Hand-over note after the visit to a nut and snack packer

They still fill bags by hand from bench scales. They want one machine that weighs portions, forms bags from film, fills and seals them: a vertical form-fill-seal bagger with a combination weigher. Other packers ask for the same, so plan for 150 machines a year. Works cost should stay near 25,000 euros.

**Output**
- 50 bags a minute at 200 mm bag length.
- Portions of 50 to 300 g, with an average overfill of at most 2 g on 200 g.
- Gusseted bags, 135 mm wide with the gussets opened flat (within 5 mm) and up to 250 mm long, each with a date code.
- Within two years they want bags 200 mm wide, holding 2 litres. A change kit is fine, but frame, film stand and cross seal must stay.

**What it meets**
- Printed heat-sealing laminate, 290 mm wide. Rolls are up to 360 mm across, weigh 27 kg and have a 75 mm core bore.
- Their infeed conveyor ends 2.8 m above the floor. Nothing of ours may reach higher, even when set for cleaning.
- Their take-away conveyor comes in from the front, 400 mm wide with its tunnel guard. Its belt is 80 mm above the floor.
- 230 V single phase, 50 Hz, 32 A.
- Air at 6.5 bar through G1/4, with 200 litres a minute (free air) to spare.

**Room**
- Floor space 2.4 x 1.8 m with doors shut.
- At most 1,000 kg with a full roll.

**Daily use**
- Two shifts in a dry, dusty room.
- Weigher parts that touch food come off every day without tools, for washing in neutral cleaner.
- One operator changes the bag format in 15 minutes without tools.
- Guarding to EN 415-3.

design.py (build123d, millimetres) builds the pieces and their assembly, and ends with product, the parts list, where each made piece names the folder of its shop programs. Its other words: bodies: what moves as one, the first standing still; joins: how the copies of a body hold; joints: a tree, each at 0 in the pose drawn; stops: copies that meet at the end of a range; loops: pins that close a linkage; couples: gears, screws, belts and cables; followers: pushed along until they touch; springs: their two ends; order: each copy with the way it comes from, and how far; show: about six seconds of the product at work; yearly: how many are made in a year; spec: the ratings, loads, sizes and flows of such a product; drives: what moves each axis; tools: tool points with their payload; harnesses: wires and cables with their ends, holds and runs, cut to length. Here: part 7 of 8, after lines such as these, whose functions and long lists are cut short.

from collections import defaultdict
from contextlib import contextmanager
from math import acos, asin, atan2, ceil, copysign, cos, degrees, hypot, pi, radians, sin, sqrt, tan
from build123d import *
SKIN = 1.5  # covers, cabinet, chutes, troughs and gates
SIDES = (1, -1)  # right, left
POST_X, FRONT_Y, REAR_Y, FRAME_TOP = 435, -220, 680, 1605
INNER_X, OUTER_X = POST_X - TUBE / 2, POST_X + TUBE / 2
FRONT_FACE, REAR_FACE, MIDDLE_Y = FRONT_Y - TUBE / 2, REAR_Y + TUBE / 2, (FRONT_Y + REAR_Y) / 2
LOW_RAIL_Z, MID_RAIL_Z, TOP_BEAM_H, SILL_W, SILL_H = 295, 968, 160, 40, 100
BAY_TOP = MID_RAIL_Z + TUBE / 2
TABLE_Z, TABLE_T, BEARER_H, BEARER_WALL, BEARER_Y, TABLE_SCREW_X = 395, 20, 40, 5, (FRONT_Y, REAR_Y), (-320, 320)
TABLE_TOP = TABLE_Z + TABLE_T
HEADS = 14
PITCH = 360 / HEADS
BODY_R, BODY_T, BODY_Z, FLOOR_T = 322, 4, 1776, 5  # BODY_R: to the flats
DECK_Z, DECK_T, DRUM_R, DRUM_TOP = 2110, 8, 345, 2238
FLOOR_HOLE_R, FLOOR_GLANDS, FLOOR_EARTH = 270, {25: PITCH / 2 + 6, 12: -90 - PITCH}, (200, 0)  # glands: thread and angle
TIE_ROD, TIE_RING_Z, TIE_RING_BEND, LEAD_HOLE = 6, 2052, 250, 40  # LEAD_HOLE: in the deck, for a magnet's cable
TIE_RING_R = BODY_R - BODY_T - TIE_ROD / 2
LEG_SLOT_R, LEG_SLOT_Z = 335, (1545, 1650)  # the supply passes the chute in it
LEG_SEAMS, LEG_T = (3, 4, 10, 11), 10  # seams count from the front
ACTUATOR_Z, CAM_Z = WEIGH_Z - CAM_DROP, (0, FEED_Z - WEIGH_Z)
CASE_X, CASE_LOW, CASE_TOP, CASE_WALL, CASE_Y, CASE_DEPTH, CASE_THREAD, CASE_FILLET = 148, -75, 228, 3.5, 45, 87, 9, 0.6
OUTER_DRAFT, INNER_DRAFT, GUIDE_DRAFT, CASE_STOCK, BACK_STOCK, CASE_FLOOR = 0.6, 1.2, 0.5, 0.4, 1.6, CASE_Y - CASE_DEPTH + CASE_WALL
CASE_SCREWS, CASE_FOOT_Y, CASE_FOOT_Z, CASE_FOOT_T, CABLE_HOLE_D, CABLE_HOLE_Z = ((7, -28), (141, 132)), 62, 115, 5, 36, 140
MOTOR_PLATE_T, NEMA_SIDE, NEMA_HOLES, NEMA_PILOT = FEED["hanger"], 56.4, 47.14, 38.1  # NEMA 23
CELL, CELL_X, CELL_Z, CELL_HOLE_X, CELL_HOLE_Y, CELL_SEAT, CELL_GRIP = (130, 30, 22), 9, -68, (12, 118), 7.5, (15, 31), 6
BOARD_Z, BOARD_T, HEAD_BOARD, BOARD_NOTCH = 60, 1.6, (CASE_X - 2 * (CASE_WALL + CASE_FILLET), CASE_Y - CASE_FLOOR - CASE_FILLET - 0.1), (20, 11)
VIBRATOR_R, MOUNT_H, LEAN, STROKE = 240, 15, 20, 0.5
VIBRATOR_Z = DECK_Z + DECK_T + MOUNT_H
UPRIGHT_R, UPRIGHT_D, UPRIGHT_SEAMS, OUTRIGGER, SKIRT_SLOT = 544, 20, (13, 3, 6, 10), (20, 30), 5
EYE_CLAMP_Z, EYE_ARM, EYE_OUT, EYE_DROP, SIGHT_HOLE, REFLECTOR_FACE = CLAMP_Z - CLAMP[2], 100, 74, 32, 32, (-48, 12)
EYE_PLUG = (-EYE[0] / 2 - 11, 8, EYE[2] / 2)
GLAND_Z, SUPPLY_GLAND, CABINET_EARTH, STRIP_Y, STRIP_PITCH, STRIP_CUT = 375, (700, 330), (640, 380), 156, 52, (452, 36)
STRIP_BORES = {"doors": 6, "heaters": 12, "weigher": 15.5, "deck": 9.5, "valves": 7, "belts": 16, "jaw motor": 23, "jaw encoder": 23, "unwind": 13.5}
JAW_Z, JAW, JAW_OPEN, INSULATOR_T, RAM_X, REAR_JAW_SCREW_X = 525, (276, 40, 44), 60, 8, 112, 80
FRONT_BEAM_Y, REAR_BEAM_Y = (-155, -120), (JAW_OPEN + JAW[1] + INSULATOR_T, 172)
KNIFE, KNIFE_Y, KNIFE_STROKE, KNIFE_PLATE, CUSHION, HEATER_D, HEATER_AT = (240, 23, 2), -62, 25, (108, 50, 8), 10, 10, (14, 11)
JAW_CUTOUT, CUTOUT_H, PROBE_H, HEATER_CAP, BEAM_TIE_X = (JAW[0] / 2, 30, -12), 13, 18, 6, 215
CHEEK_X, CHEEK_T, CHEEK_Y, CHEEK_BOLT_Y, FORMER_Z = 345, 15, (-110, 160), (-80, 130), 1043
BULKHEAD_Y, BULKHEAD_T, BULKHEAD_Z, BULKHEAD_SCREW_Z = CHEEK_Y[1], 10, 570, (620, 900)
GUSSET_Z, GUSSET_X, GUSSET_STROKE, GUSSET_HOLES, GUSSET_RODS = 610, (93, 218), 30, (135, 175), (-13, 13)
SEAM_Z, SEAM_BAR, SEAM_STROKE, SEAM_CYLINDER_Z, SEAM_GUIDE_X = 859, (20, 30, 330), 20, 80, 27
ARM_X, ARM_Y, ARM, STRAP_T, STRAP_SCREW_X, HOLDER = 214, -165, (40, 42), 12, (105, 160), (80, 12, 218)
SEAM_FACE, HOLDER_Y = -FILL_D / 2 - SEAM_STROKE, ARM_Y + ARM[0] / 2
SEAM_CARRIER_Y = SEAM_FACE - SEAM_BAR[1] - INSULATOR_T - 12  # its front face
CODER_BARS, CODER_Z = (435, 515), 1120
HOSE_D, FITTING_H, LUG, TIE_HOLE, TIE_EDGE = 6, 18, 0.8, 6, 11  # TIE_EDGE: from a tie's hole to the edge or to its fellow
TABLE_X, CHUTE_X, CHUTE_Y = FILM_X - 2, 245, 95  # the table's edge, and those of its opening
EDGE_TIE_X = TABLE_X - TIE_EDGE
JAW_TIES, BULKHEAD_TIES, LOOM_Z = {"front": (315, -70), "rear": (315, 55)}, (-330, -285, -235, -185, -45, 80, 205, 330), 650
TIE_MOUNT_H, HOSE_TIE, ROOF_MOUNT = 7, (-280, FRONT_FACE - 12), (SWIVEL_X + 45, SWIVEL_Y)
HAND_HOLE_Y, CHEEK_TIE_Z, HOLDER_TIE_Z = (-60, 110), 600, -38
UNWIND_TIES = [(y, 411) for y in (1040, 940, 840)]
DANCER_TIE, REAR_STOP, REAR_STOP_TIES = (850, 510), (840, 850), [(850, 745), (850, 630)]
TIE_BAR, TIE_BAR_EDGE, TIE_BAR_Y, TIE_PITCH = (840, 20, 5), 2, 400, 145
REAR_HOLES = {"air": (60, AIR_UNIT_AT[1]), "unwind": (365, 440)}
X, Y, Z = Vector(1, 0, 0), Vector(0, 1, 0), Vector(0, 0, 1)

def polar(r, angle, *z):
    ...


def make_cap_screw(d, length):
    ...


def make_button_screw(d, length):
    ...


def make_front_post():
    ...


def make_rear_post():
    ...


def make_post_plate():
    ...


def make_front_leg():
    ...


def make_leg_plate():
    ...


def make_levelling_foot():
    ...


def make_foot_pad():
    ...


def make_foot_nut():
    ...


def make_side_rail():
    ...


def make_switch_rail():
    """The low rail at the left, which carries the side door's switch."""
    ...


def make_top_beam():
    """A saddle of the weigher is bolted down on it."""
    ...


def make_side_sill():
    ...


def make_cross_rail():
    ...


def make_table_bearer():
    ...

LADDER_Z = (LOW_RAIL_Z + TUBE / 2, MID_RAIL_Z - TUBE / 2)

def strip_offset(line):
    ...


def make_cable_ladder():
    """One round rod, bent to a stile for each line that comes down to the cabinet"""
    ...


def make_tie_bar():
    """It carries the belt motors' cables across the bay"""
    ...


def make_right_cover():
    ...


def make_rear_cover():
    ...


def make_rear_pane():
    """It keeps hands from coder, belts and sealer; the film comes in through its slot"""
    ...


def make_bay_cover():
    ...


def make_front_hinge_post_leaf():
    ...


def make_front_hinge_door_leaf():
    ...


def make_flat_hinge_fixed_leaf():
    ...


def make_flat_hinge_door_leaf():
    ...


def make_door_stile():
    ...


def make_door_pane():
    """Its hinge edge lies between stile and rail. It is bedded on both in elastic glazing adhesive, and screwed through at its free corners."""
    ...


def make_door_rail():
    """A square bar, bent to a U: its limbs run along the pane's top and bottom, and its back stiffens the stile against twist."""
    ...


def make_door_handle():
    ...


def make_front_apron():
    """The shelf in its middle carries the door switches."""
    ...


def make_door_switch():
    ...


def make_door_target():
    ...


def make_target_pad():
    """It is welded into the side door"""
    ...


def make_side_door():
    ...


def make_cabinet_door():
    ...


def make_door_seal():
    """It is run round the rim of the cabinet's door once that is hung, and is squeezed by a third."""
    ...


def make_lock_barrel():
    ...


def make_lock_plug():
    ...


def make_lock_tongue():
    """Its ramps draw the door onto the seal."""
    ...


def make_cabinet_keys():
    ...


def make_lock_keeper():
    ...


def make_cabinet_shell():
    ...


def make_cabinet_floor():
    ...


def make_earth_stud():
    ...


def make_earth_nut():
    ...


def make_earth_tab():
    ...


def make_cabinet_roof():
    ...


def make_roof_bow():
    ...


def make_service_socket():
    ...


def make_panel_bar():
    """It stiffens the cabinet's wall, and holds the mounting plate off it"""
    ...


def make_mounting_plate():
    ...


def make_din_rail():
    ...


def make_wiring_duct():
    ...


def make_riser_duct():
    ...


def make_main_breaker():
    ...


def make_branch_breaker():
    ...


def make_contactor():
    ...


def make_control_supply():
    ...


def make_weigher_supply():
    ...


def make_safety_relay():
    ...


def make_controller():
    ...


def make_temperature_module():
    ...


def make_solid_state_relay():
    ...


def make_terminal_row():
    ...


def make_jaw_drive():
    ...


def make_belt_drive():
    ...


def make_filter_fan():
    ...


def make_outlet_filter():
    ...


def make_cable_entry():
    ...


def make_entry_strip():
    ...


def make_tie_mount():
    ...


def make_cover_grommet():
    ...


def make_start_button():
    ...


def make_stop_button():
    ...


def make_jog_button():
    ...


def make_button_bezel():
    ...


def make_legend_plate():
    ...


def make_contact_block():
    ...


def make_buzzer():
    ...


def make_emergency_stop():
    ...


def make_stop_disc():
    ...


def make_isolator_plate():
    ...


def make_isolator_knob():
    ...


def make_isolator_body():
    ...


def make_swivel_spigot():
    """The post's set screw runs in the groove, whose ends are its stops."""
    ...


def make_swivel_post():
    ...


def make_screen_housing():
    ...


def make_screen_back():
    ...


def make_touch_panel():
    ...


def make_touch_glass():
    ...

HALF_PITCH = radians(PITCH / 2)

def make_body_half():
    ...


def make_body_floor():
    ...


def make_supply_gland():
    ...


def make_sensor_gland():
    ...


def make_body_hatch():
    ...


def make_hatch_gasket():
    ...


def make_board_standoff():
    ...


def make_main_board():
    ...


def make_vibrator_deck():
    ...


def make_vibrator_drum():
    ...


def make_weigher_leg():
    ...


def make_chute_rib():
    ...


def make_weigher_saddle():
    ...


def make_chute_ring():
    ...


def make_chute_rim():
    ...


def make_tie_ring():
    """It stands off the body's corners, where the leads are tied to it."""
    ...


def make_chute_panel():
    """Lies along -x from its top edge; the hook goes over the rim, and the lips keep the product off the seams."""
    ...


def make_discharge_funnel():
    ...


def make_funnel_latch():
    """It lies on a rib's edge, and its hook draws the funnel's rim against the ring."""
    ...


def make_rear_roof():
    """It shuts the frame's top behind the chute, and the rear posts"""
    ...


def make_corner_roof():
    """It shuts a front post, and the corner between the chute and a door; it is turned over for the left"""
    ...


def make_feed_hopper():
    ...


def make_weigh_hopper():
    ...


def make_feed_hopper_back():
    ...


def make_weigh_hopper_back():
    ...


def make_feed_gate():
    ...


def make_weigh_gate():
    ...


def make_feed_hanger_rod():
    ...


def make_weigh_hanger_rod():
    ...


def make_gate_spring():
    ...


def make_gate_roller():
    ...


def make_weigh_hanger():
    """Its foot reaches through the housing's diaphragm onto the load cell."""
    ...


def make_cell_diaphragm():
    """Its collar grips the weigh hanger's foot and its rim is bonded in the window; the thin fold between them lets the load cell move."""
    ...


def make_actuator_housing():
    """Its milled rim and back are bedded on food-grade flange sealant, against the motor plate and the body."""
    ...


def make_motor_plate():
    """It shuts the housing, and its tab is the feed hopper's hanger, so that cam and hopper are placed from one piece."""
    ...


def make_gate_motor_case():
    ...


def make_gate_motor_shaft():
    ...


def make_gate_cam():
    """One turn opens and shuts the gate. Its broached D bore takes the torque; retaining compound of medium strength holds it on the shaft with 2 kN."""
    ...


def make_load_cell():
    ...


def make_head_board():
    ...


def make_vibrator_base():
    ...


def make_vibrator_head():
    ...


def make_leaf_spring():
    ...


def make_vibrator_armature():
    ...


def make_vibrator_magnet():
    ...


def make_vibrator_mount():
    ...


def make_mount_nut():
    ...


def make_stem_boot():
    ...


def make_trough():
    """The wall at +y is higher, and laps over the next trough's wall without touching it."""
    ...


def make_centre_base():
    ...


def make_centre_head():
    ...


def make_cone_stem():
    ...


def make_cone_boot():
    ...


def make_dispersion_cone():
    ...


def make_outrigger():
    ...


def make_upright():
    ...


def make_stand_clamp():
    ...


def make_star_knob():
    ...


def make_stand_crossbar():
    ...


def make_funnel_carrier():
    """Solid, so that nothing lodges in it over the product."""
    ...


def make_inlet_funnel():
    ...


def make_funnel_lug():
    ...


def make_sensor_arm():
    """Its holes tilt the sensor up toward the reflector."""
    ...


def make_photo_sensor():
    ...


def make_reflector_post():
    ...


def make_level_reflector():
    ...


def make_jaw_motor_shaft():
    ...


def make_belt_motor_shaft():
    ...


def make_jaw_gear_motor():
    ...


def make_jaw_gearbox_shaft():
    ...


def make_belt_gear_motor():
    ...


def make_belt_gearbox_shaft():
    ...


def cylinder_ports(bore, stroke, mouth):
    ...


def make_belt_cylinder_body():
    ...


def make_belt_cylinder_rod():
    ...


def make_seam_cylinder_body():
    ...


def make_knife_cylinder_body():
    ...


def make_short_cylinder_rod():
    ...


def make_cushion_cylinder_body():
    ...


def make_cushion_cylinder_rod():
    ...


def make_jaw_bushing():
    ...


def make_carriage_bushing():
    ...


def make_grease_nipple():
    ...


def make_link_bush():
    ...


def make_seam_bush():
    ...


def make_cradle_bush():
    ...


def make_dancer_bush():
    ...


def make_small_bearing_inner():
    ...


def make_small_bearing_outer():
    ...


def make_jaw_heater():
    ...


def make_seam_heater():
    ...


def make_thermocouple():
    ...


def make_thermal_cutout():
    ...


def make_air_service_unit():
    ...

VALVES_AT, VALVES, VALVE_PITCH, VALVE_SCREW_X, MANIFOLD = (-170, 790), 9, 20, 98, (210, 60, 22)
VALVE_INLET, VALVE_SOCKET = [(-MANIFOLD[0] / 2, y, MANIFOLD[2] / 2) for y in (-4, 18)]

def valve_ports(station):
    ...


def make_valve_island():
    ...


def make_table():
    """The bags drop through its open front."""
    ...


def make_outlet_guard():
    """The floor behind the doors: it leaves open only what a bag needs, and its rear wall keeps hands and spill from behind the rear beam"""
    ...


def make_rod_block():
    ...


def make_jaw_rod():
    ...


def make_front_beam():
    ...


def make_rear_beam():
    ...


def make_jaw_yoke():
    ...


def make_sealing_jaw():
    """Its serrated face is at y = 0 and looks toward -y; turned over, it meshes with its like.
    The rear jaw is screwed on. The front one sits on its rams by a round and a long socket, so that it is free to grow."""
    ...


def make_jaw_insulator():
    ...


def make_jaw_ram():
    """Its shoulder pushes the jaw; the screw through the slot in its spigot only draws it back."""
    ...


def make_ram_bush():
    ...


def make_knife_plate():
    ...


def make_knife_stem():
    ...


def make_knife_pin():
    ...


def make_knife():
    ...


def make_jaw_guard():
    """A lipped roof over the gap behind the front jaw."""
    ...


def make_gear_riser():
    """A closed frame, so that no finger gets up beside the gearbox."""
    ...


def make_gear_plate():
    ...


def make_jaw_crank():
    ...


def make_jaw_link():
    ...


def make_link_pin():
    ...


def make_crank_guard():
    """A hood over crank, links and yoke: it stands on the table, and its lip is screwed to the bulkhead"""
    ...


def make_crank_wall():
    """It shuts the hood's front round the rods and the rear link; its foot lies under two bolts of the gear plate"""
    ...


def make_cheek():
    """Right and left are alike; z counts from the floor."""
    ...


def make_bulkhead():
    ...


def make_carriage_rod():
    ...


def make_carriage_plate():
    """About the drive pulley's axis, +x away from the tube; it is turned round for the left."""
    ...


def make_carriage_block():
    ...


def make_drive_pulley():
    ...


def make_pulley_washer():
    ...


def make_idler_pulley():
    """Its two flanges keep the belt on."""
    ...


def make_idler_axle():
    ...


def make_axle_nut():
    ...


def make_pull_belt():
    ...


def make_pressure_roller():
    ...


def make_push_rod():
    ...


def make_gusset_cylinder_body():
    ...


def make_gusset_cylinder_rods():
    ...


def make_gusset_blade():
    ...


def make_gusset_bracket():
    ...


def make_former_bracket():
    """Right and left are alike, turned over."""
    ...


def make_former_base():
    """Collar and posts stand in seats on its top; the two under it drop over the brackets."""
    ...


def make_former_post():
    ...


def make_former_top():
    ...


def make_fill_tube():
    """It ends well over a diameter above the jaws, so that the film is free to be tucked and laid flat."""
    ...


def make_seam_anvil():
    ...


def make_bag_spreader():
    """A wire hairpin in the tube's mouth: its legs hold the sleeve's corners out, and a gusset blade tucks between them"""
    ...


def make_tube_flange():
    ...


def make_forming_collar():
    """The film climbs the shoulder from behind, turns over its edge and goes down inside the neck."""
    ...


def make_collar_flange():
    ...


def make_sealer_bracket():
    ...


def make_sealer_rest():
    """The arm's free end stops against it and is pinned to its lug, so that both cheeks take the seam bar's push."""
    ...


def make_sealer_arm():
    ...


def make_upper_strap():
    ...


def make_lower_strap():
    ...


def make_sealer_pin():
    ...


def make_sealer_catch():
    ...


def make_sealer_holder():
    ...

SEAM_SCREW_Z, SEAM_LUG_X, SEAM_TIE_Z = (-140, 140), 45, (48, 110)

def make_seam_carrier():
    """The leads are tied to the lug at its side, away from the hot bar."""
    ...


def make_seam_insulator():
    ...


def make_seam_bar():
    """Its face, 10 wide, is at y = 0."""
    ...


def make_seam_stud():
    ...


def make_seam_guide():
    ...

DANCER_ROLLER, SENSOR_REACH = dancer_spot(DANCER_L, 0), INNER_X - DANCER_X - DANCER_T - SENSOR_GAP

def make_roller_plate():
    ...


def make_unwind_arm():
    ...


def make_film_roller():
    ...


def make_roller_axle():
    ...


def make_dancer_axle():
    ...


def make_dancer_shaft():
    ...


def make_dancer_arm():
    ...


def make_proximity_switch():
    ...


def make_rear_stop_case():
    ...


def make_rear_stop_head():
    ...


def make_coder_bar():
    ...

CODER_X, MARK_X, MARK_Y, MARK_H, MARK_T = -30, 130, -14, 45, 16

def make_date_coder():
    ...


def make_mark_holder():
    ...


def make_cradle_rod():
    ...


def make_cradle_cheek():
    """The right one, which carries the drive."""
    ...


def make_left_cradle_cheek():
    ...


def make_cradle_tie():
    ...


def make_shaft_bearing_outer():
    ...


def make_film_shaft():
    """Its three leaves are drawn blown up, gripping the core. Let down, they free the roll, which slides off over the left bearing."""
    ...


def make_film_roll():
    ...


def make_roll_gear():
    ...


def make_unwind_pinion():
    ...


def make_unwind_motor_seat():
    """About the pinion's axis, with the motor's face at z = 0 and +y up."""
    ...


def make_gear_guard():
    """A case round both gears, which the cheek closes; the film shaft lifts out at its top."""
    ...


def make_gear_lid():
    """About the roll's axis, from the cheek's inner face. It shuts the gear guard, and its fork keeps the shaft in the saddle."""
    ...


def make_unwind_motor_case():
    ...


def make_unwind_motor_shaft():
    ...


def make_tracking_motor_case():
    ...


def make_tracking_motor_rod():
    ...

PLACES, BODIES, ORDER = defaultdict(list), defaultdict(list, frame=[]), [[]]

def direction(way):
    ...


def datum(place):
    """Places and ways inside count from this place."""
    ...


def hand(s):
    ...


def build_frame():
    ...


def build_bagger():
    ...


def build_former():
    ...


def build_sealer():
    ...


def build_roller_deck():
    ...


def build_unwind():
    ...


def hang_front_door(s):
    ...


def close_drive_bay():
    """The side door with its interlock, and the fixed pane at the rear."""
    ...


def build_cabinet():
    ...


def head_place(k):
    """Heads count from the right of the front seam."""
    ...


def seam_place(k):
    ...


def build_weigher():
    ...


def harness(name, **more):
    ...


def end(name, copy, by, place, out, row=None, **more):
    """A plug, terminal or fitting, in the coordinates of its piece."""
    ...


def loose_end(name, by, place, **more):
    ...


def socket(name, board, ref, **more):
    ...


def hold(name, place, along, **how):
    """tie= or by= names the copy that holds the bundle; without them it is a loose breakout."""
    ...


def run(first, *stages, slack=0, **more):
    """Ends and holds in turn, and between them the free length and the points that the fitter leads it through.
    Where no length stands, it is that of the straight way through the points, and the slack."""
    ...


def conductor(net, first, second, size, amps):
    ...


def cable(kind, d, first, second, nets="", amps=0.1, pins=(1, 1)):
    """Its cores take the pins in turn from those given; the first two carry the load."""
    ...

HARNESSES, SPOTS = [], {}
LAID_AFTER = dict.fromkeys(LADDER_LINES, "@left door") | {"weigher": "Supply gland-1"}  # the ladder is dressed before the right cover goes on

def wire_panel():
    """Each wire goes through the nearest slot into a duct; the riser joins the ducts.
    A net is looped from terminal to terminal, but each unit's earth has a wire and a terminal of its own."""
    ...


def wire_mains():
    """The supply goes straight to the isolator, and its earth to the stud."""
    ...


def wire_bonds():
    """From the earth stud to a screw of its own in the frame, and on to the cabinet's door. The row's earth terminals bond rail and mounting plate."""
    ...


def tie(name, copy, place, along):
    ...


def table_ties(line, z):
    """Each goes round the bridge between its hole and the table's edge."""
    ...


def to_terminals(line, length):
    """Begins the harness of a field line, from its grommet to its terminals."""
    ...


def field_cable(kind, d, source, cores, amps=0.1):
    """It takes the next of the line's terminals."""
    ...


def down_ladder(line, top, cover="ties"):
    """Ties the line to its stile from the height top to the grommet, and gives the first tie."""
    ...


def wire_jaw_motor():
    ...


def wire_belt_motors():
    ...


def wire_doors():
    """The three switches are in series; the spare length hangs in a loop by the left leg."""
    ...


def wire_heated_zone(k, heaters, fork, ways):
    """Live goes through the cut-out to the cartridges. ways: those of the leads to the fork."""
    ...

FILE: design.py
def wire_heaters():
    to_terminals("heaters", 130)
    for k, (name, beam, y) in enumerate((("front", "Front beam-1", FRONT_BEAM_Y[1] + 4), ("rear", "Rear beam-1", REAR_BEAM_Y[0] - 4)), 1):
        fork = tie(f"{name} beam", beam, (BEAM_TIE_X, y, JAW_Z), X)
        wire_heated_zone(k, [f"Jaw heater-{2 * k - 1}", f"Jaw heater-{2 * k}"], fork, [(length + 10 * (k == 1),) for length in (75, 70, 85, 85)])
        x, lane = JAW_TIES[name]
        run(fork, 270, (BEAM_TIE_X + 25, y, JAW_Z - 25), (CHUTE_X - 22, lane, TABLE_Z), tie(f"{name} table", "Table-1", (x, lane, TABLE_Z - 4), X),
            tie(f"{name} edge", "Table-1", (EDGE_TIE_X, lane, TABLE_Z - 4), X), 140, "entry", slack=1, cover="sleeve")
    probe, carrier = [tie(name, "Seam carrier-1", (SEAM_LUG_X + r, SEAM_CARRIER_Y + 6, SEAM_Z + z), Z) for name, r, z in zip(("probe", "carrier"), (2, 4), SEAM_TIE_Z)]
    wire_heated_zone(3, ["Seam heater-1"], carrier, ((75,), (130, (58, -90, SEAM_Z), probe, 63), (112, (26, -90, SEAM_Z + 172))))
    run(carrier, 200, (85, -125, SEAM_Z + 120), tie("arm", "Sealer arm-1", (135, HOLDER_Y + 4, SEAM_Z), X), 230, (ARM_X, HOLDER_Y + 20, SEAM_Z + 70),
        tie("bracket", "Sealer bracket-1", (290, HOLDER_Y + 4, SEAM_Z), X - Z), 300, (312, -134, SEAM_Z - 34), (345, -125, SEAM_Z - 45), (380, -80, SEAM_Z - 90), down_ladder("heaters", 670, "sleeve"), cover="sleeve")


def wire_deck():
    to_terminals("deck", 130)
    ties = [tie(f"bar at {x}", "Coder bar-1", (x, CODER_BARS[0], CODER_Z - 15), X) for x in (90, 185, 270)]
    run(end("coder", "Date coder-1", "mould", (55, -15, -10), X), 73, ties[0], 108, (MARK_X, CODER_BARS[0] + 10, CODER_Z - 32), ties[1], 86, ties[2], 260,
        hold("cover", (372, 260, BAY_TOP + SKIN + 5), Y, by="tape", on="Bay cover-1"), 300, (372, 165, BAY_TOP + 6), (375, 135, 975), down_ladder("deck", 850))
    run(end("mark", "Photo sensor-1", "M12 4", EYE_PLUG, -X, Y), 150, ties[2])
    field_cable("4x0.75 cable", 6.5, "coder", 4, 0.55)
    field_cable("3x0.25 cable", 4.5, "mark", 3)


def wire_unwind():
    to_terminals("unwind", 175)
    (x, z), ties = REAR_HOLES["unwind"], [tie(f"arm at {y}", "Unwind arm-1", (INNER_X + 7, y, z - TIE_HOLE), Y) for y, z in UNWIND_TIES]
    sensors = tie("sensors", "Unwind arm-1", (INNER_X + 5, *DANCER_TIE), Z)
    run(end("motor", "Unwind motor case-1", "mould", (25, 55, -120), X), 335, ties[0])
    run(*ties, 330, (396, 805, 386), (x + 8, 778, 396), (x, REAR_FACE, z), *table_ties("unwind", TABLE_TOP + 7), 150, (392, 398, TABLE_TOP + 4), "entry", slack=1, cover="ties")
    run(end("tracking", "Tracking motor case-1", "mould", (0, NEMA_SIDE / 2 + 3, -94), Y), 150, ties[0])
    run(sensors, 150, (INNER_X + 12, 875, 440), ties[-1], cover="ties")
    field_cable("3x0.75 robot cable", 6, "motor", 3, 0.7)
    field_cable("4x0.34 cable", 5, "tracking", 4, 1.5)
    for number, length in enumerate((155, 190), 1):
        run(end(f"dancer {number}", f"Proximity switch-{number}", "mould", (0, 0, 50 - SENSOR_REACH), Z), length, (450, 870, 560), sensors)
        field_cable("3x0.25 cable", 4.5, f"dancer {number}", 3)
    run(end("stop", "Rear stop case-1", "mould", (34, 0, 10), X), 74, *[tie(f"stop at {z}", "Unwind arm-1", (INNER_X + 2.5, y, z), Z) for y, z in REAR_STOP_TIES], sensors, slack=1)
    field_cable("4x0.34 cable", 5, "stop", 4)


def pipe_air():
    """The hoses of jaws and sealer sweep to the left and run back beside the cheek; the others leave by the cheeks' hand holes."""
    to_terminals("valves", 130)
    back, ports = BULKHEAD_Y + BULKHEAD_T, (port for station in range(VALVES) for port in valve_ports(station))
    loom = [tie(f"bulkhead at {x}", "Bulkhead-1", (x, back + r, LOOM_Z), X) for x, r in zip(BULKHEAD_TIES, (14, 14, 11, 8, 9, 9, 9, 9))]
    left, right = loom[:4], loom[:3:-1]  # each toward the valves
    lane = [tie("guard", "Outlet guard-1", (*HOSE_TIE, TABLE_TOP + SKIN + 11.5), X - Y / 2), *table_ties("hoses", TABLE_TOP + 12)]

    def hoses(cylinder, mouths, out, lengths, points, first, ties):
        """Each leaves the loom at the last of its ties before its valve."""
        for k, (mouth, length) in enumerate(zip(mouths, lengths), 1):
            ends = end(f"{cylinder} port {k}", cylinder, "fitting", mouth, out), end(f"valve for {cylinder} port {k}", "Valve island-1", "fitting", next(ports), -Y)
            run(ends[0], length, *points, first)
            valve, onward = SPOTS[ends[1]], X if ties is left else -X
            last = [name for name in ties if (valve - SPOTS[name]).dot(onward) > 4.5 * HOSE_D][-1]
            run(last, Vector(valve.X, valve.Y, LOOM_Z + 40) + onward * 15 + (SPOTS[last] - valve).dot(X) * X / 3, ends[1], slack=4)
            cable("blue PU hose 6x4", HOSE_D, *ends)

    for cylinder, bore, stroke, lengths in (("Cushion cylinder body-2", 40, CUSHION, (265, 242)), ("Knife cylinder body-1", 32, KNIFE_STROKE, (345, 325)),
                                            ("Cushion cylinder body-1", 40, CUSHION, (440, 425))):
        hoses(cylinder, cylinder_ports(bore, stroke, 1), X, lengths, [], lane[0], left)
    sealer = tie("sealer", "Sealer holder-1", (-HOLDER[0] / 2 - 8, HOLDER_Y + 6, SEAM_Z + HOLDER_TIE_Z), Z)
    fork = hold("fork", (-70, -190, 670), Z + X * 0.5)
    hoses("Seam cylinder body-1", cylinder_ports(32, 25, -1), -X, (130, 160), [(-62, HOLDER_Y + 10, SEAM_Z + 30)], sealer, left)
    hoses("Seam cylinder body-2", cylinder_ports(32, 25, -1), -X, (110, 105), [], fork, left)
    run(sealer, 172, fork)
    run(fork, 750, (-60, -225, 600), (50, -255, 580), (95, -305, 545), (20, -345, 500), (-150, -320, 460), lane[0], cover="spiral")
    run(lane[0], 148, (-350, -232, TABLE_TOP + 16), *lane[1:], 320, (-385, 200, 540), *left, slack=1, cover="ties")
    for number, s, ties in ((2, -1, left), (1, 1, right)):
        cheek = tie(f"{hand(s)} cheek", f"Cheek-{number}", (s * (CHEEK_X + CHEEK_T + 8), HAND_HOLE_Y[1] + 4, CHEEK_TIE_Z), Z)
        hoses(f"Belt cylinder body-{number}", cylinder_ports(25, 50, -1), -X, (250, 225), [(s * CHEEK_X, 60, 570)], cheek, ties)
        hoses(f"Gusset cylinder body-{number}", [(GUSSET_X[1], 0, z) for z in GUSSET_RODS], X, (255, 255), [(s * CHEEK_X, 60, 555)], cheek, ties)
        run(cheek, 150, (s * 376, 168, LOOM_Z + 15), ties[0], cover="ties")
    run(*right[::-1], 125, down_ladder("valves", 570), slack=1, cover="ties")
    run(end("island", "Valve island-1", "M12 12", VALVE_SOCKET, -X, Y), 125, hold("bulkhead", (20, back + 3.5, 725), Z, by="tape", on="Bulkhead-1"), 110, right[2])
    field_cable("11x0.25 cable", 7, "island", 11)
    harness("Air supply")
    x, z = REAR_HOLES["air"]
    run(end("unit", "Air service unit-1", "fitting", (47 + FITTING_H, 0, 30), X), 730, (x, REAR_FACE, z), tie("bar", "Tie bar-1", (-60, TIE_BAR_Y, LADDER_Z[1] - TIE_BAR[2] - 4), X), 320, end("island", "Valve island-1", "fitting", VALVE_INLET, -X))
    cable("blue PU hose 8x5.5", 8, "unit", "island")


def wire_actuator(k):
    """The leads of the lower motor and the load cell come up through the board's notch, where a dab of silicone holds them."""
    board, notch = f"Head board-{k + 1}", Vector(CASE_X / 2, CASE_Y - BOARD_NOTCH[1] / 2, BOARD_Z)
    harness(f"Actuator {k + 1}", after=board)
    with datum(head_place(k) * Pos(BODY_R, 0, ACTUATOR_Z)):
        leads, signal = [hold(name, notch + X * s * (BOARD_NOTCH[0] / 2 - r), Z, by="glue", on=board) for name, s, r in (("leads", -1, 2.2), ("signal", 1, 1.6))]
        floor = hold("floor", (92, CASE_FLOOR + 2.2, 135), Z, by="tape", on=f"Actuator housing-{k + 1}")
        ways = {"WEIGH": (105, (62, 10, 15), leads, 85, (85, 30, 92)), "FEED": (120, (58, -15, 180), floor, 68)}
        for number, (gate, way) in enumerate(ways.items(), 1):
            motor = end(gate.lower() + " motor", f"Gate motor case-{2 * k + number}", "lead", (0, NEMA_SIDE / 2 + 3, -50), Y, X, pitch=1.6)
            plug = socket(gate.lower() + " driver", board, f"J{number + 1}", keyed="label")
            run(motor, *way, plug, cover="ties")
            nets = [f"{gate}_{coil}" for coil in ("A+", "A-", "B+", "B-")] + ["GND", gate + "_HOME", "+5V"]
            for pin, (net, colour) in enumerate(zip(nets, "black green red blue grey white orange".split()), 1):
                conductor(net, f"{motor}.{pin}", f"{plug}.{pin}", *((f"AWG22 {colour}", 2) if pin <= 4 else (f"AWG26 {colour}", 0.02)))
        run(end("cell", f"Load cell-{k + 1}", "lead", (28, CELL[1] / 2, CELL[2] / 2), Y), 150, (50, 38, -30), signal, 130, (68, 38, 105), socket("amplifier", board, "J4"))
        cable("4x0.14 screened cable", 3, "cell", "amplifier", "GND CELL- CELL+ +5V", 0.02, (1, 2))


def wire_head(k):
    """Bus and magnet cable are alike on all heads, and long enough to lower the hatch."""
    n = k + 1
    harness(f"Head {n}", after=f"@actuator {n}")
    with datum(head_place(k)):
        ring = tie("ring", "Tie ring-1", polar(TIE_RING_R - 5.6, PITCH / 2, TIE_RING_Z), Vector(polar(1, 90 + PITCH / 2)))
        wall = hold("wall", (BODY_R + 2, 3.5 - CABLE_HOLE_D / 2, ACTUATOR_Z + CABLE_HOLE_Z), Z / 2 - X, by="glue", on=f"Actuator housing-{n}", after=f"Head board-{n}")
        run(socket("head", f"Head board-{n}", "J1", after=f"Head board-{n}"), 82, wall, 114, (BODY_R - 28, 15, TIE_RING_Z - 8), ring,
            600, socket("bus", "Main board-1", f"J{n}", keyed="label"))
        run(magnet_lead(n + 1), 125, in_deck(1), 120, ring, 590, socket("triac", "Main board-1", f"J{20 + n}", keyed="label"))
    cable("4x0.34 screened cable", 5, "head", "bus", f"+24V>+24V_{n} GND BUS_A BUS_B", 1.5)
    magnet_cable(n)


def in_deck(s):
    """Silicone beds the cable on the outer (s = 1) or inner edge of its hole, so that it can't chafe."""
    return hold("hole", polar(VIBRATOR_R + s * (LEAD_HOLE / 2 - 2.8), PITCH / 2, DECK_Z + DECK_T / 2), Z, by="glue", on="Vibrator deck-1")


def magnet_lead(number):
    return end("magnet", f"Vibrator magnet-{number}", "lead", (-14, 14.3, 14), Y, Z)


def magnet_cable(number):
    """Its third core earths the magnet, and through it the vibrator on its rubber mount."""
    cable("3x0.5 cable", 5.3, "magnet", "triac", f"MAGNET{number} N PE", 0.11)


def wire_cone():
    harness("Cone", after="Sensor gland-1")
    hole = in_deck(-1)
    with datum(Rot(0, 0, PITCH / 2)):
        over, under = [hold(name, (150, 0, z), X, by="tape", on="Vibrator deck-1") for name, z in (("over", DECK_Z + DECK_T + 2.7), ("under", DECK_Z - 2.7))]
        run(magnet_lead(1), 225, (20, 45, VIBRATOR_Z + 45), (90, 15, VIBRATOR_Z + 35), over, 100, (VIBRATOR_R - 35, 0, DECK_Z + 28), hole,
            100, (VIBRATOR_R - 35, 0, DECK_Z - 20), under, 450, socket("triac", "Main board-1", f"J{21 + HEADS}", keyed="label"))
    magnet_cable(HEADS + 1)


def wire_level_sensor():
    """Its spare length is coiled under the sensor; it runs down the upright and the body, and in through the floor."""
    harness("Level sensor", after="Sensor gland-1")
    angle, late = PITCH * UPRIGHT_SEAMS[0] - 90, dict(after="@level sensor")
    middle = Vector(polar(UPRIGHT_R, angle, EYE_CLAMP_Z - 62)) + (38, -30, 0)
    with datum(Rot(0, 0, angle)):
        ties = [hold(f"upright at {z}", (UPRIGHT_R, UPRIGHT_D / 2 + 2.5, z), Z, tie="Upright-1", **late) for z in (2320, 2175)]
        arm = [hold(f"outrigger at {r}", (r, OUTRIGGER[0] / 2 + 2.5, DECK_Z - 20), X, tie="Outrigger-1", **late) for r in (480, 390)]
        wall = [hold(f"body at {z}", (BODY_R / cos(HALF_PITCH) + 2.5, 0, z), Z, by="tape", on="Body half-2", **late) for z in (2010, 1875)]
        run(*ties, 125, (UPRIGHT_R - 15, 14, DECK_Z), *arm, 118, *wall, 260, (BODY_R + 18, 0, BODY_Z - 20), (BODY_R - 15, 0, BODY_Z - 65), hold("gland", (FLOOR_HOLE_R, 0, BODY_Z - 15), Z, by="Sensor gland-1"),
            420, socket("input", "Main board-1", "J42", fitted_in_place=True), slack=1)
    coil = [middle + (32 * cos(k * pi / 4), -0.8 * k, 32 * sin(k * pi / 4)) for k in range(3, 21, 2)]
    run(end("sensor", "Photo sensor-2", "M12 4", EYE_PLUG, -X, Y, **late), 470, *coil, ties[0], dressed=True)
    cable("3x0.34 cable", 5, "sensor", "input", "+24V_EYE GND EYE")


def wire_weigher_supply():
    """It rises beside the right cheek, and passes the chute in the slot of a leg."""
    to_terminals("weigher", 140)
    r = STRIP_BORES["weigher"] / 2
    beam = hold("beam", (INNER_X - r, STRIP_Y + strip_offset("weigher"), FRAME_TOP - TOP_BEAM_H + 15), Z, by="tape", on="Top beam-1", after="@weigher body")
    with datum(Pos(polar(FLOOR_HOLE_R, FLOOR_GLANDS[25], BODY_Z))):
        gland, jacket = hold("gland", (0, 0, -20), Z, by="Supply gland-1"), loose_end("jacket", "strip", (-10, 0, 50), along=direction(-Z))
    with datum(seam_place(LEG_SEAMS[1])):
        leg = hold("leg", (LEG_SLOT_R, 0, LEG_SLOT_Z[1] - 45), Z, by="tape", on="Weigher leg-2")
        run(jacket, gland, 185, (LEG_SLOT_R - 40, 24, 1690), (LEG_SLOT_R - 5, 14, LEG_SLOT_Z[1]), leg, 165, (LEG_SLOT_R + 5, -13, LEG_SLOT_Z[0] - 5), beam, slack=1)
    rail = hold("rail", (INNER_X - r, SPOTS[beam].Y, MID_RAIL_Z), Z, by="tape", on="Side rail-2", after=LAID_AFTER["weigher"])
    run(beam, rail, down_ladder("weigher", 840), slack=2, cover="ties")
    field_cable("3x1.5 cable", 7.5, jacket, 3, 1.7)
    run(jacket, 260, socket("mains", "Main board-1", "J40", fitted_in_place=True, keyed="coding pins"), cover="sleeve")
    run(jacket, 150, end("earth", "Earth stud-1", "ring M6", (0, 0, FLOOR_T), Y, Z, fitted_in_place=True))
    run(jacket, 145, end("bond", "Earth stud-1", "ring M6", (0, 0, FLOOR_T + LUG), X, Z, fitted_in_place=True))
    for net, pins, colour in (("L5>L_IN", ("jacket.1", "mains.1"), "brown"), ("N5>N", ("jacket.2", "mains.2"), "blue")):
        conductor(net, *pins, "1.5 mm2 " + colour, 1.7)
    for pins in (("jacket.3", "earth.1"), ("bond.1", "mains.3")):
        conductor("PE", *pins, "1.5 mm2 green-yellow", 0)
    run(gland, 500, socket("feed", "Main board-1", "J41", fitted_in_place=True))
    cable("4x1.5 screened cable", 8, "feed", "row", "+24V>+24V_W GND LINK_A LINK_B", 8, (1, 4))


# ---- The whole machine, in the order of assembly

build_frame()
build_bagger()
build_roller_deck()
build_unwind()
build_weigher()
build_former()
build_sealer()
for door_side in SIDES:
    hang_front_door(door_side)
build_cabinet()
close_drive_bay()
for head in range(HEADS):
    wire_actuator(head)
    wire_head(head)
for lay in (wire_cone, wire_level_sensor, wire_weigher_supply, wire_panel, wire_mains, wire_bonds, wire_jaw_motor, wire_belt_motors, wire_doors, wire_heaters, wire_deck, wire_unwind, pipe_air):
    lay()


def copies(piece, shape):
    return [place * shape for place in PLACES[piece]]


if __name__ == "__main__":
    assembly = Compound(children=[
        *copies("Front post", make_front_post()),  # Front post
        *copies("Rear post", make_rear_post()),  # Rear post
        *copies("Post plate", make_post_plate()),  # Post plate
        *copies("Front leg", make_front_leg()),  # Front leg
        *copies("Leg plate", make_leg_plate()),  # Leg plate
        *copies("Levelling foot", make_levelling_foot()),  # Levelling foot
        *copies("Foot pad", make_foot_pad()),  # Foot pad
        *copies("Foot nut", make_foot_nut()),  # Foot nut
        *copies("Side rail", make_side_rail()),  # Side rail
        *copies("Switch rail", make_switch_rail()),  # Switch rail
        *copies("Top beam", make_top_beam()),  # Top beam
        *copies("Side sill", make_side_sill()),  # Side sill
        *copies("Cross rail", make_cross_rail()),  # Cross rail
        *copies("Table bearer", make_table_bearer()),  # Table bearer
        *copies("Cable ladder", make_cable_ladder()),  # Cable ladder
        *copies("Tie bar", make_tie_bar()),  # Tie bar
        *copies("Right cover", make_right_cover()),  # Right cover
        *copies("Rear cover", make_rear_cover()),  # Rear cover
        *copies("Rear pane", make_rear_pane()),  # Rear pane
        *copies("Bay cover", make_bay_cover()),  # Bay cover
        *copies("Front hinge post leaf", make_front_hinge_post_leaf()),  # Front hinge post leaf
        *copies("Front hinge door leaf", make_front_hinge_door_leaf()),  # Front hinge door leaf
        *copies("Flat hinge fixed leaf", make_flat_hinge_fixed_leaf()),  # Flat hinge fixed leaf
        *copies("Flat hinge door leaf", make_flat_hinge_door_leaf()),  # Flat hinge door leaf
        *copies("Door stile", make_door_stile()),  # Door stile
        *copies("Door pane", make_door_pane()),  # Door pane
        *copies("Door rail", make_door_rail()),  # Door rail
        *copies("Door handle", make_door_handle()),  # Door handle
        *copies("Front apron", make_front_apron()),  # Front apron
        *copies("Door switch", make_door_switch()),  # Door switch
        *copies("Door target", make_door_target()),  # Door target
        *copies("Target pad", make_target_pad()),  # Target pad
        *copies("Side door", make_side_door()),  # Side door
        *copies("Cabinet door", make_cabinet_door()),  # Cabinet door
        *copies("Door seal", make_door_seal()),  # Door seal
        *copies("Lock barrel", make_lock_barrel()),  # Lock barrel
        *copies("Lock plug", make_lock_plug()),  # Lock plug
        *copies("Lock tongue", make_lock_tongue()),  # Lock tongue
        *copies("Cabinet keys", make_cabinet_keys()),  # Cabinet keys
        *copies("Lock keeper", make_lock_keeper()),  # Lock keeper
        *copies("Cabinet shell", make_cabinet_shell()),  # Cabinet shell
        *copies("Cabinet floor", make_cabinet_floor()),  # Cabinet floor
        *copies("Earth stud", make_earth_stud()),  # Earth stud
        *copies("Earth nut", make_earth_nut()),  # Earth nut
        *copies("Earth tab", make_earth_tab()),  # Earth tab
        *copies("Cabinet roof", make_cabinet_roof()),  # Cabinet roof
        *copies("Roof bow", make_roof_bow()),  # Roof bow
        *copies("Service socket", make_service_socket()),  # Service socket
        *copies("Panel bar", make_panel_bar()),  # Panel bar
        *copies("Mounting plate", make_mounting_plate()),  # Mounting plate
        *copies("Din rail", make_din_rail()),  # Din rail
        *copies("Wiring duct", make_wiring_duct()),  # Wiring duct
        *copies("Riser duct", make_riser_duct()),  # Riser duct
        *copies("Main breaker", make_main_breaker()),  # Main breaker
        *copies("Branch breaker", make_branch_breaker()),  # Branch breaker
        *copies("Contactor", make_contactor()),  # Contactor
        *copies("Control supply", make_control_supply()),  # Control supply
        *copies("Weigher supply", make_weigher_supply()),  # Weigher supply
        *copies("Safety relay", make_safety_relay()),  # Safety relay
        *copies("Controller", make_controller()),  # Controller
        *copies("Temperature module", make_temperature_module()),  # Temperature module
        *copies("Solid state relay", make_solid_state_relay()),  # Solid state relay
        *copies("Terminal row", make_terminal_row()),  # Terminal row
        *copies("Jaw drive", make_jaw_drive()),  # Jaw drive
        *copies("Belt drive", make_belt_drive()),  # Belt drive
        *copies("Filter fan", make_filter_fan()),  # Filter fan
        *copies("Outlet filter", make_outlet_filter()),  # Outlet filter
        *copies("Cable entry", make_cable_entry()),  # Cable entry
        *copies("Entry strip", make_entry_strip()),  # Entry strip
        *copies("Cover grommet", make_cover_grommet()),  # Cover grommet
        *copies("Tie mount", make_tie_mount()),  # Tie mount
        *copies("Start button", make_start_button()),  # Start button
        *copies("Stop button", make_stop_button()),  # Stop button
        *copies("Jog button", make_jog_button()),  # Jog button
        *copies("Button bezel", make_button_bezel()),  # Button bezel
        *copies("Legend plate", make_legend_plate()),  # Legend plate
        *copies("Contact block", make_contact_block()),  # Contact block
        *copies("Buzzer", make_buzzer()),  # Buzzer
        *copies("Emergency stop", make_emergency_stop()),  # Emergency stop
        *copies("Stop disc", make_stop_disc()),  # Stop disc
        *copies("Isolator plate", make_isolator_plate()),  # Isolator plate
        *copies("Isolator knob", make_isolator_knob()),  # Isolator knob
        *copies("Isolator body", make_isolator_body()),  # Isolator body
        *copies("Swivel spigot", make_swivel_spigot()),  # Swivel spigot
        *copies("Swivel post", make_swivel_post()),  # Swivel post
        *copies("Screen housing", make_screen_housing()),  # Screen housing
        *copies("Screen back", make_screen_back()),  # Screen back
        *copies("Touch panel", make_touch_panel()),  # Touch panel
        *copies("Touch glass", make_touch_glass()),  # Touch glass
        *copies("Body half", make_body_half()),  # Body half
        *copies("Body floor", make_body_floor()),  # Body floor
        *copies("Supply gland", make_supply_gland()),  # Supply gland
        *copies("Sensor gland", make_sensor_gland()),  # Sensor gland
        *copies("Body hatch", make_body_hatch()),  # Body hatch
        *copies("Hatch gasket", make_hatch_gasket()),  # Hatch gasket
        *copies("Board standoff", make_board_standoff()),  # Board standoff
        *copies("Main board", make_main_board()),  # Main board
        *copies("Vibrator deck", make_vibrator_deck()),  # Vibrator deck
        *copies("Vibrator drum", make_vibrator_drum()),  # Vibrator drum
        *copies("Weigher leg", make_weigher_leg()),  # Weigher leg
        *copies("Chute rib", make_chute_rib()),  # Chute rib
        *copies("Weigher saddle", make_weigher_saddle()),  # Weigher saddle
        *copies("Chute ring", make_chute_ring()),  # Chute ring
        *copies("Chute rim", make_chute_rim()),  # Chute rim
        *copies("Tie ring", make_tie_ring()),  # Tie ring
        *copies("Chute panel", make_chute_panel()),  # Chute panel
        *copies("Discharge funnel", make_discharge_funnel()),  # Discharge funnel
        *copies("Funnel latch", make_funnel_latch()),  # Funnel latch
        *copies("Rear roof", make_rear_roof()),  # Rear roof
        *copies("Corner roof", make_corner_roof()),  # Corner roof
        *copies("Feed hopper", make_feed_hopper()),  # Feed hopper
        *copies("Weigh hopper", make_weigh_hopper()),  # Weigh hopper
        *copies("Feed hopper back", make_feed_hopper_back()),  # Feed hopper back
        *copies("Weigh hopper back", make_weigh_hopper_back()),  # Weigh hopper back
        *copies("Feed gate", make_feed_gate()),  # Feed gate
        *copies("Weigh gate", make_weigh_gate()),  # Weigh gate
        *copies("Feed hanger rod", make_feed_hanger_rod()),  # Feed hanger rod
        *copies("Weigh hanger rod", make_weigh_hanger_rod()),  # Weigh hanger rod
        *copies("Gate spring", make_gate_spring()),  # Gate spring
        *copies("Gate roller", make_gate_roller()),  # Gate roller
        *copies("Weigh hanger", make_weigh_hanger()),  # Weigh hanger
        *copies("Actuator housing", make_actuator_housing()),  # Actuator housing
        *copies("Cell diaphragm", make_cell_diaphragm()),  # Cell diaphragm
        *copies("Motor plate", make_motor_plate()),  # Motor plate
        *copies("Gate motor case", make_gate_motor_case()),  # Gate motor case
        *copies("Gate motor shaft", make_gate_motor_shaft()),  # Gate motor shaft
        *copies("Gate cam", make_gate_cam()),  # Gate cam
        *copies("Load cell", make_load_cell()),  # Load cell
        *copies("Head board", make_head_board()),  # Head board
        *copies("Vibrator base", make_vibrator_base()),  # Vibrator base
        *copies("Vibrator head", make_vibrator_head()),  # Vibrator head
        *copies("Leaf spring", make_leaf_spring()),  # Leaf spring
        *copies("Vibrator armature", make_vibrator_armature()),  # Vibrator armature
        *copies("Vibrator magnet", make_vibrator_magnet()),  # Vibrator magnet
        *copies("Vibrator mount", make_vibrator_mount()),  # Vibrator mount
        *copies("Mount nut", make_mount_nut()),  # Mount nut

        *copies("Stem boot", make_stem_boot()),  # Stem boot
        *copies("Trough", make_trough()),  # Trough
        *copies("Centre base", make_centre_base()),  # Centre base
        *copies("Centre head", make_centre_head()),  # Centre head
        *copies("Cone stem", make_cone_stem()),  # Cone stem
        *copies("Cone boot", make_cone_boot()),  # Cone boot
        *copies("Dispersion cone", make_dispersion_cone()),  # Dispersion cone
        *copies("Outrigger", make_outrigger()),  # Outrigger
        *copies("Upright", make_upright()),  # Upright
        *copies("Stand clamp", make_stand_clamp()),  # Stand clamp
        *copies("Star knob", make_star_knob()),  # Star knob
        *copies("Stand crossbar", make_stand_crossbar()),  # Stand crossbar
        *copies("Funnel carrier", make_funnel_carrier()),  # Funnel carrier
        *copies("Inlet funnel", make_inlet_funnel()),  # Inlet funnel
        *copies("Funnel lug", make_funnel_lug()),  # Funnel lug
        *copies("Sensor arm", make_sensor_arm()),  # Sensor arm
        *copies("Photo sensor", make_photo_sensor()),
        *copies("Reflector post", make_reflector_post()),  # Reflector post
        *copies("Level reflector", make_level_reflector()),  # Level reflector
        *copies("Jaw motor shaft", make_jaw_motor_shaft()),  # Jaw motor shaft
        *copies("Belt motor shaft", make_belt_motor_shaft()),  # Belt motor shaft
        *copies("Jaw gear motor", make_jaw_gear_motor()),  # Jaw gear motor
        *copies("Jaw gearbox shaft", make_jaw_gearbox_shaft()),  # Jaw gearbox shaft
        *copies("Belt gear motor", make_belt_gear_motor()),  # Belt gear motor
        *copies("Belt gearbox shaft", make_belt_gearbox_shaft()),  # Belt gearbox shaft
        *copies("Belt cylinder body", make_belt_cylinder_body()),  # Belt cylinder body
        *copies("Belt cylinder rod", make_belt_cylinder_rod()),  # Belt cylinder rod
        *copies("Seam cylinder body", make_seam_cylinder_body()),  # Seam cylinder body
        *copies("Knife cylinder body", make_knife_cylinder_body()),  # Knife cylinder body
        *copies("Short cylinder rod", make_short_cylinder_rod()),  # Short cylinder rod
        *copies("Cushion cylinder body", make_cushion_cylinder_body()),  # Cushion cylinder body
        *copies("Cushion cylinder rod", make_cushion_cylinder_rod()),  # Cushion cylinder rod
        *copies("Jaw bushing", make_jaw_bushing()),  # Jaw bushing
        *copies("Carriage bushing", make_carriage_bushing()),  # Carriage bushing
        *copies("Grease nipple", make_grease_nipple()),  # Grease nipple
        *copies("Link bush", make_link_bush()),  # Link bush
        *copies("Seam bush", make_seam_bush()),  # Seam bush
        *copies("Cradle bush", make_cradle_bush()),  # Cradle bush
        *copies("Dancer bush", make_dancer_bush()),  # Dancer bush
        *copies("Small bearing inner", make_small_bearing_inner()),  # Small bearing inner
        *copies("Small bearing outer", make_small_bearing_outer()),  # Small bearing outer
        *copies("Shaft bearing outer", make_shaft_bearing_outer()),  # Shaft bearing outer
        *copies("Jaw heater", make_jaw_heater()),  # Jaw heater
        *copies("Seam heater", make_seam_heater()),  # Seam heater
        *copies("Thermocouple", make_thermocouple()),  # Thermocouple
        *copies("Thermal cutout", make_thermal_cutout()),  # Thermal cutout
        *copies("Air service unit", make_air_service_unit()),  # Air service unit
        *copies("Valve island", make_valve_island()),  # Valve island
        *copies("Table", make_table()),  # Table
        *copies("Outlet guard", make_outlet_guard()),  # Outlet guard
        *copies("Rod block", make_rod_block()),  # Rod block
        *copies("Jaw rod", make_jaw_rod()),  # Jaw rod
        *copies("Front beam", make_front_beam()),  # Front beam
        *copies("Rear beam", make_rear_beam()),  # Rear beam
        *copies("Jaw yoke", make_jaw_yoke()),  # Jaw yoke
        *copies("Sealing jaw", make_sealing_jaw()),  # Sealing jaw
        *copies("Jaw insulator", make_jaw_insulator()),  # Jaw insulator
        *copies("Jaw ram", make_jaw_ram()),  # Jaw ram
        *copies("Ram bush", make_ram_bush()),  # Ram bush
        *copies("Knife plate", make_knife_plate()),  # Knife plate
        *copies("Knife stem", make_knife_stem()),  # Knife stem
        *copies("Knife pin", make_knife_pin()),  # Knife pin
        *copies("Knife", make_knife()),  # Knife
        *copies("Jaw guard", make_jaw_guard()),  # Jaw guard
        *copies("Gear riser", make_gear_riser()),  # Gear riser
        *copies("Gear plate", make_gear_plate()),  # Gear plate
        *copies("Jaw crank", make_jaw_crank()),  # Jaw crank
        *copies("Jaw link", make_jaw_link()),  # Jaw link
        *copies("Link pin", make_link_pin()),  # Link pin
        *copies("Crank guard", make_crank_guard()),  # Crank guard
        *copies("Crank wall", make_crank_wall()),  # Crank wall
        *copies("Cheek", make_cheek()),  # Cheek
        *copies("Bulkhead", make_bulkhead()),  # Bulkhead
        *copies("Carriage rod", make_carriage_rod()),  # Carriage rod
        *copies("Carriage plate", make_carriage_plate()),  # Carriage plate
        *copies("Carriage block", make_carriage_block()),  # Carriage block
        *copies("Drive pulley", make_drive_pulley()),  # Drive pulley
        *copies("Pulley washer", make_pulley_washer()),  # Pulley washer
        *copies("Idler pulley", make_idler_pulley()),  # Idler pulley
        *copies("Idler axle", make_idler_axle()),  # Idler axle
        *copies("Axle nut", make_axle_nut()),  # Axle nut
        *copies("Pull belt", make_pull_belt()),  # Pull belt
        *copies("Pressure roller", make_pressure_roller()),  # Pressure roller
        *copies("Push rod", make_push_rod()),  # Push rod
        *copies("Gusset cylinder body", make_gusset_cylinder_body()),  # Gusset cylinder body
        *copies("Gusset cylinder rods", make_gusset_cylinder_rods()),  # Gusset cylinder rods
        *copies("Gusset blade", make_gusset_blade()),  # Gusset blade
        *copies("Gusset bracket", make_gusset_bracket()),  # Gusset bracket
        *copies("Former bracket", make_former_bracket()),  # Former bracket
        *copies("Former base", make_former_base()),  # Former base
        *copies("Former post", make_former_post()),  # Former post
        *copies("Former top", make_former_top()),  # Former top
        *copies("Fill tube", make_fill_tube()),  # Fill tube
        *copies("Seam anvil", make_seam_anvil()),  # Seam anvil
        *copies("Bag spreader", make_bag_spreader()),  # Bag spreader
        *copies("Tube flange", make_tube_flange()),  # Tube flange
        *copies("Forming collar", make_forming_collar()),  # Forming collar
        *copies("Collar flange", make_collar_flange()),  # Collar flange
        *copies("Sealer bracket", make_sealer_bracket()),  # Sealer bracket
        *copies("Sealer arm", make_sealer_arm()),  # Sealer arm
        *copies("Upper strap", make_upper_strap()),  # Upper strap
        *copies("Lower strap", make_lower_strap()),  # Lower strap
        *copies("Sealer pin", make_sealer_pin()),  # Sealer pin
        *copies("Sealer rest", make_sealer_rest()),  # Sealer rest
        *copies("Sealer catch", make_sealer_catch()),  # Sealer catch
        *copies("Sealer holder", make_sealer_holder()),  # Sealer holder
        *copies("Seam carrier", make_seam_carrier()),  # Seam carrier
        *copies("Seam insulator", make_seam_insulator()),  # Seam insulator
        *copies("Seam bar", make_seam_bar()),  # Seam bar
        *copies("Seam stud", make_seam_stud()),  # Seam stud
        *copies("Seam guide", make_seam_guide()),  # Seam guide
        *copies("Roller plate", make_roller_plate()),  # Roller plate
        *copies("Unwind arm", make_unwind_arm()),  # Unwind arm
        *copies("Film roller", make_film_roller()),  # Film roller
        *copies("Roller axle", make_roller_axle()),  # Roller axle
        *copies("Dancer axle", make_dancer_axle()),  # Dancer axle
        *copies("Dancer shaft", make_dancer_shaft()),  # Dancer shaft
        *copies("Dancer arm", make_dancer_arm()),  # Dancer arm
        *copies("Proximity switch", make_proximity_switch()),  # Proximity switch
        *copies("Rear stop case", make_rear_stop_case()),  # Rear stop case
        *copies("Rear stop head", make_rear_stop_head()),  # Rear stop head
        *copies("Coder bar", make_coder_bar()),  # Coder bar
        *copies("Date coder", make_date_coder()),  # Date coder
        *copies("Mark holder", make_mark_holder()),  # Mark holder
        *copies("Cradle rod", make_cradle_rod()),  # Cradle rod
        *copies("Cradle cheek", make_cradle_cheek()),  # Cradle cheek
        *copies("Left cradle cheek", make_left_cradle_cheek()),  # Left cradle cheek
        *copies("Cradle tie", make_cradle_tie()),  # Cradle tie
        *copies("Film shaft", make_film_shaft()),  # Film shaft
        *copies("Film roll", make_film_roll()),  # Film roll
        *copies("Roll gear", make_roll_gear()),  # Roll gear
        *copies("Unwind pinion", make_unwind_pinion()),  # Unwind pinion
        *copies("Unwind motor seat", make_unwind_motor_seat()),  # Unwind motor seat
        *copies("Gear guard", make_gear_guard()),  # Gear guard
        *copies("Gear lid", make_gear_lid()),  # Gear lid
        *copies("Unwind motor case", make_unwind_motor_case()),  # Unwind motor case
        *copies("Unwind motor shaft", make_unwind_motor_shaft()),  # Unwind motor shaft
        *copies("Tracking motor case", make_tracking_motor_case()),  # Tracking motor case
        *copies("Tracking motor rod", make_tracking_motor_rod()),  # Tracking motor rod
        *copies("Button screw M3x8", make_button_screw(3, 8)),  # Button screw M3x8
        *copies("Button screw M4x8", make_button_screw(4, 8)),  # Button screw M4x8
        *copies("Button screw M5x8", make_button_screw(5, 8)),  # Button screw M5x8
        *copies("Button screw M5x10", make_button_screw(5, 10)),  # Button screw M5x10
        *copies("Button screw M5x12", make_button_screw(5, 12)),  # Button screw M5x12
        *copies("Button screw M5x16", make_button_screw(5, 16)),  # Button screw M5x16
        *copies("Button screw M6x16", make_button_screw(6, 16)),  # Button screw M6x16
        *copies("Button screw M8x20", make_button_screw(8, 20)),  # Button screw M8x20
        *copies("Cap screw M4x10", make_cap_screw(4, 10)),  # Cap screw M4x10
        *copies("Cap screw M4x12", make_cap_screw(4, 12)),  # Cap screw M4x12
        *copies("Cap screw M4x20", make_cap_screw(4, 20)),  # Cap screw M4x20
        *copies("Cap screw M4x25", make_cap_screw(4, 25)),  # Cap screw M4x25
        *copies("Cap screw M4x30", make_cap_screw(4, 30)),  # Cap screw M4x30
        *copies("Cap screw M4x40", make_cap_screw(4, 40)),  # Cap screw M4x40
        *copies("Cap screw M5x10", make_cap_screw(5, 10)),  # Cap screw M5x10
        *copies("Cap screw M5x16", make_cap_screw(5, 16)),  # Cap screw M5x16
        *copies("Cap screw M5x25", make_cap_screw(5, 25)),  # Cap screw M5x25
        *copies("Cap screw M5x30", make_cap_screw(5, 30)),  # Cap screw M5x30
        *copies("Cap screw M6x16", make_cap_screw(6, 16)),  # Cap screw M6x16
        *copies("Cap screw M6x20", make_cap_screw(6, 20)),  # Cap screw M6x20
        *copies("Cap screw M6x25", make_cap_screw(6, 25)),  # Cap screw M6x25
        *copies("Cap screw M6x30", make_cap_screw(6, 30)),  # Cap screw M6x30
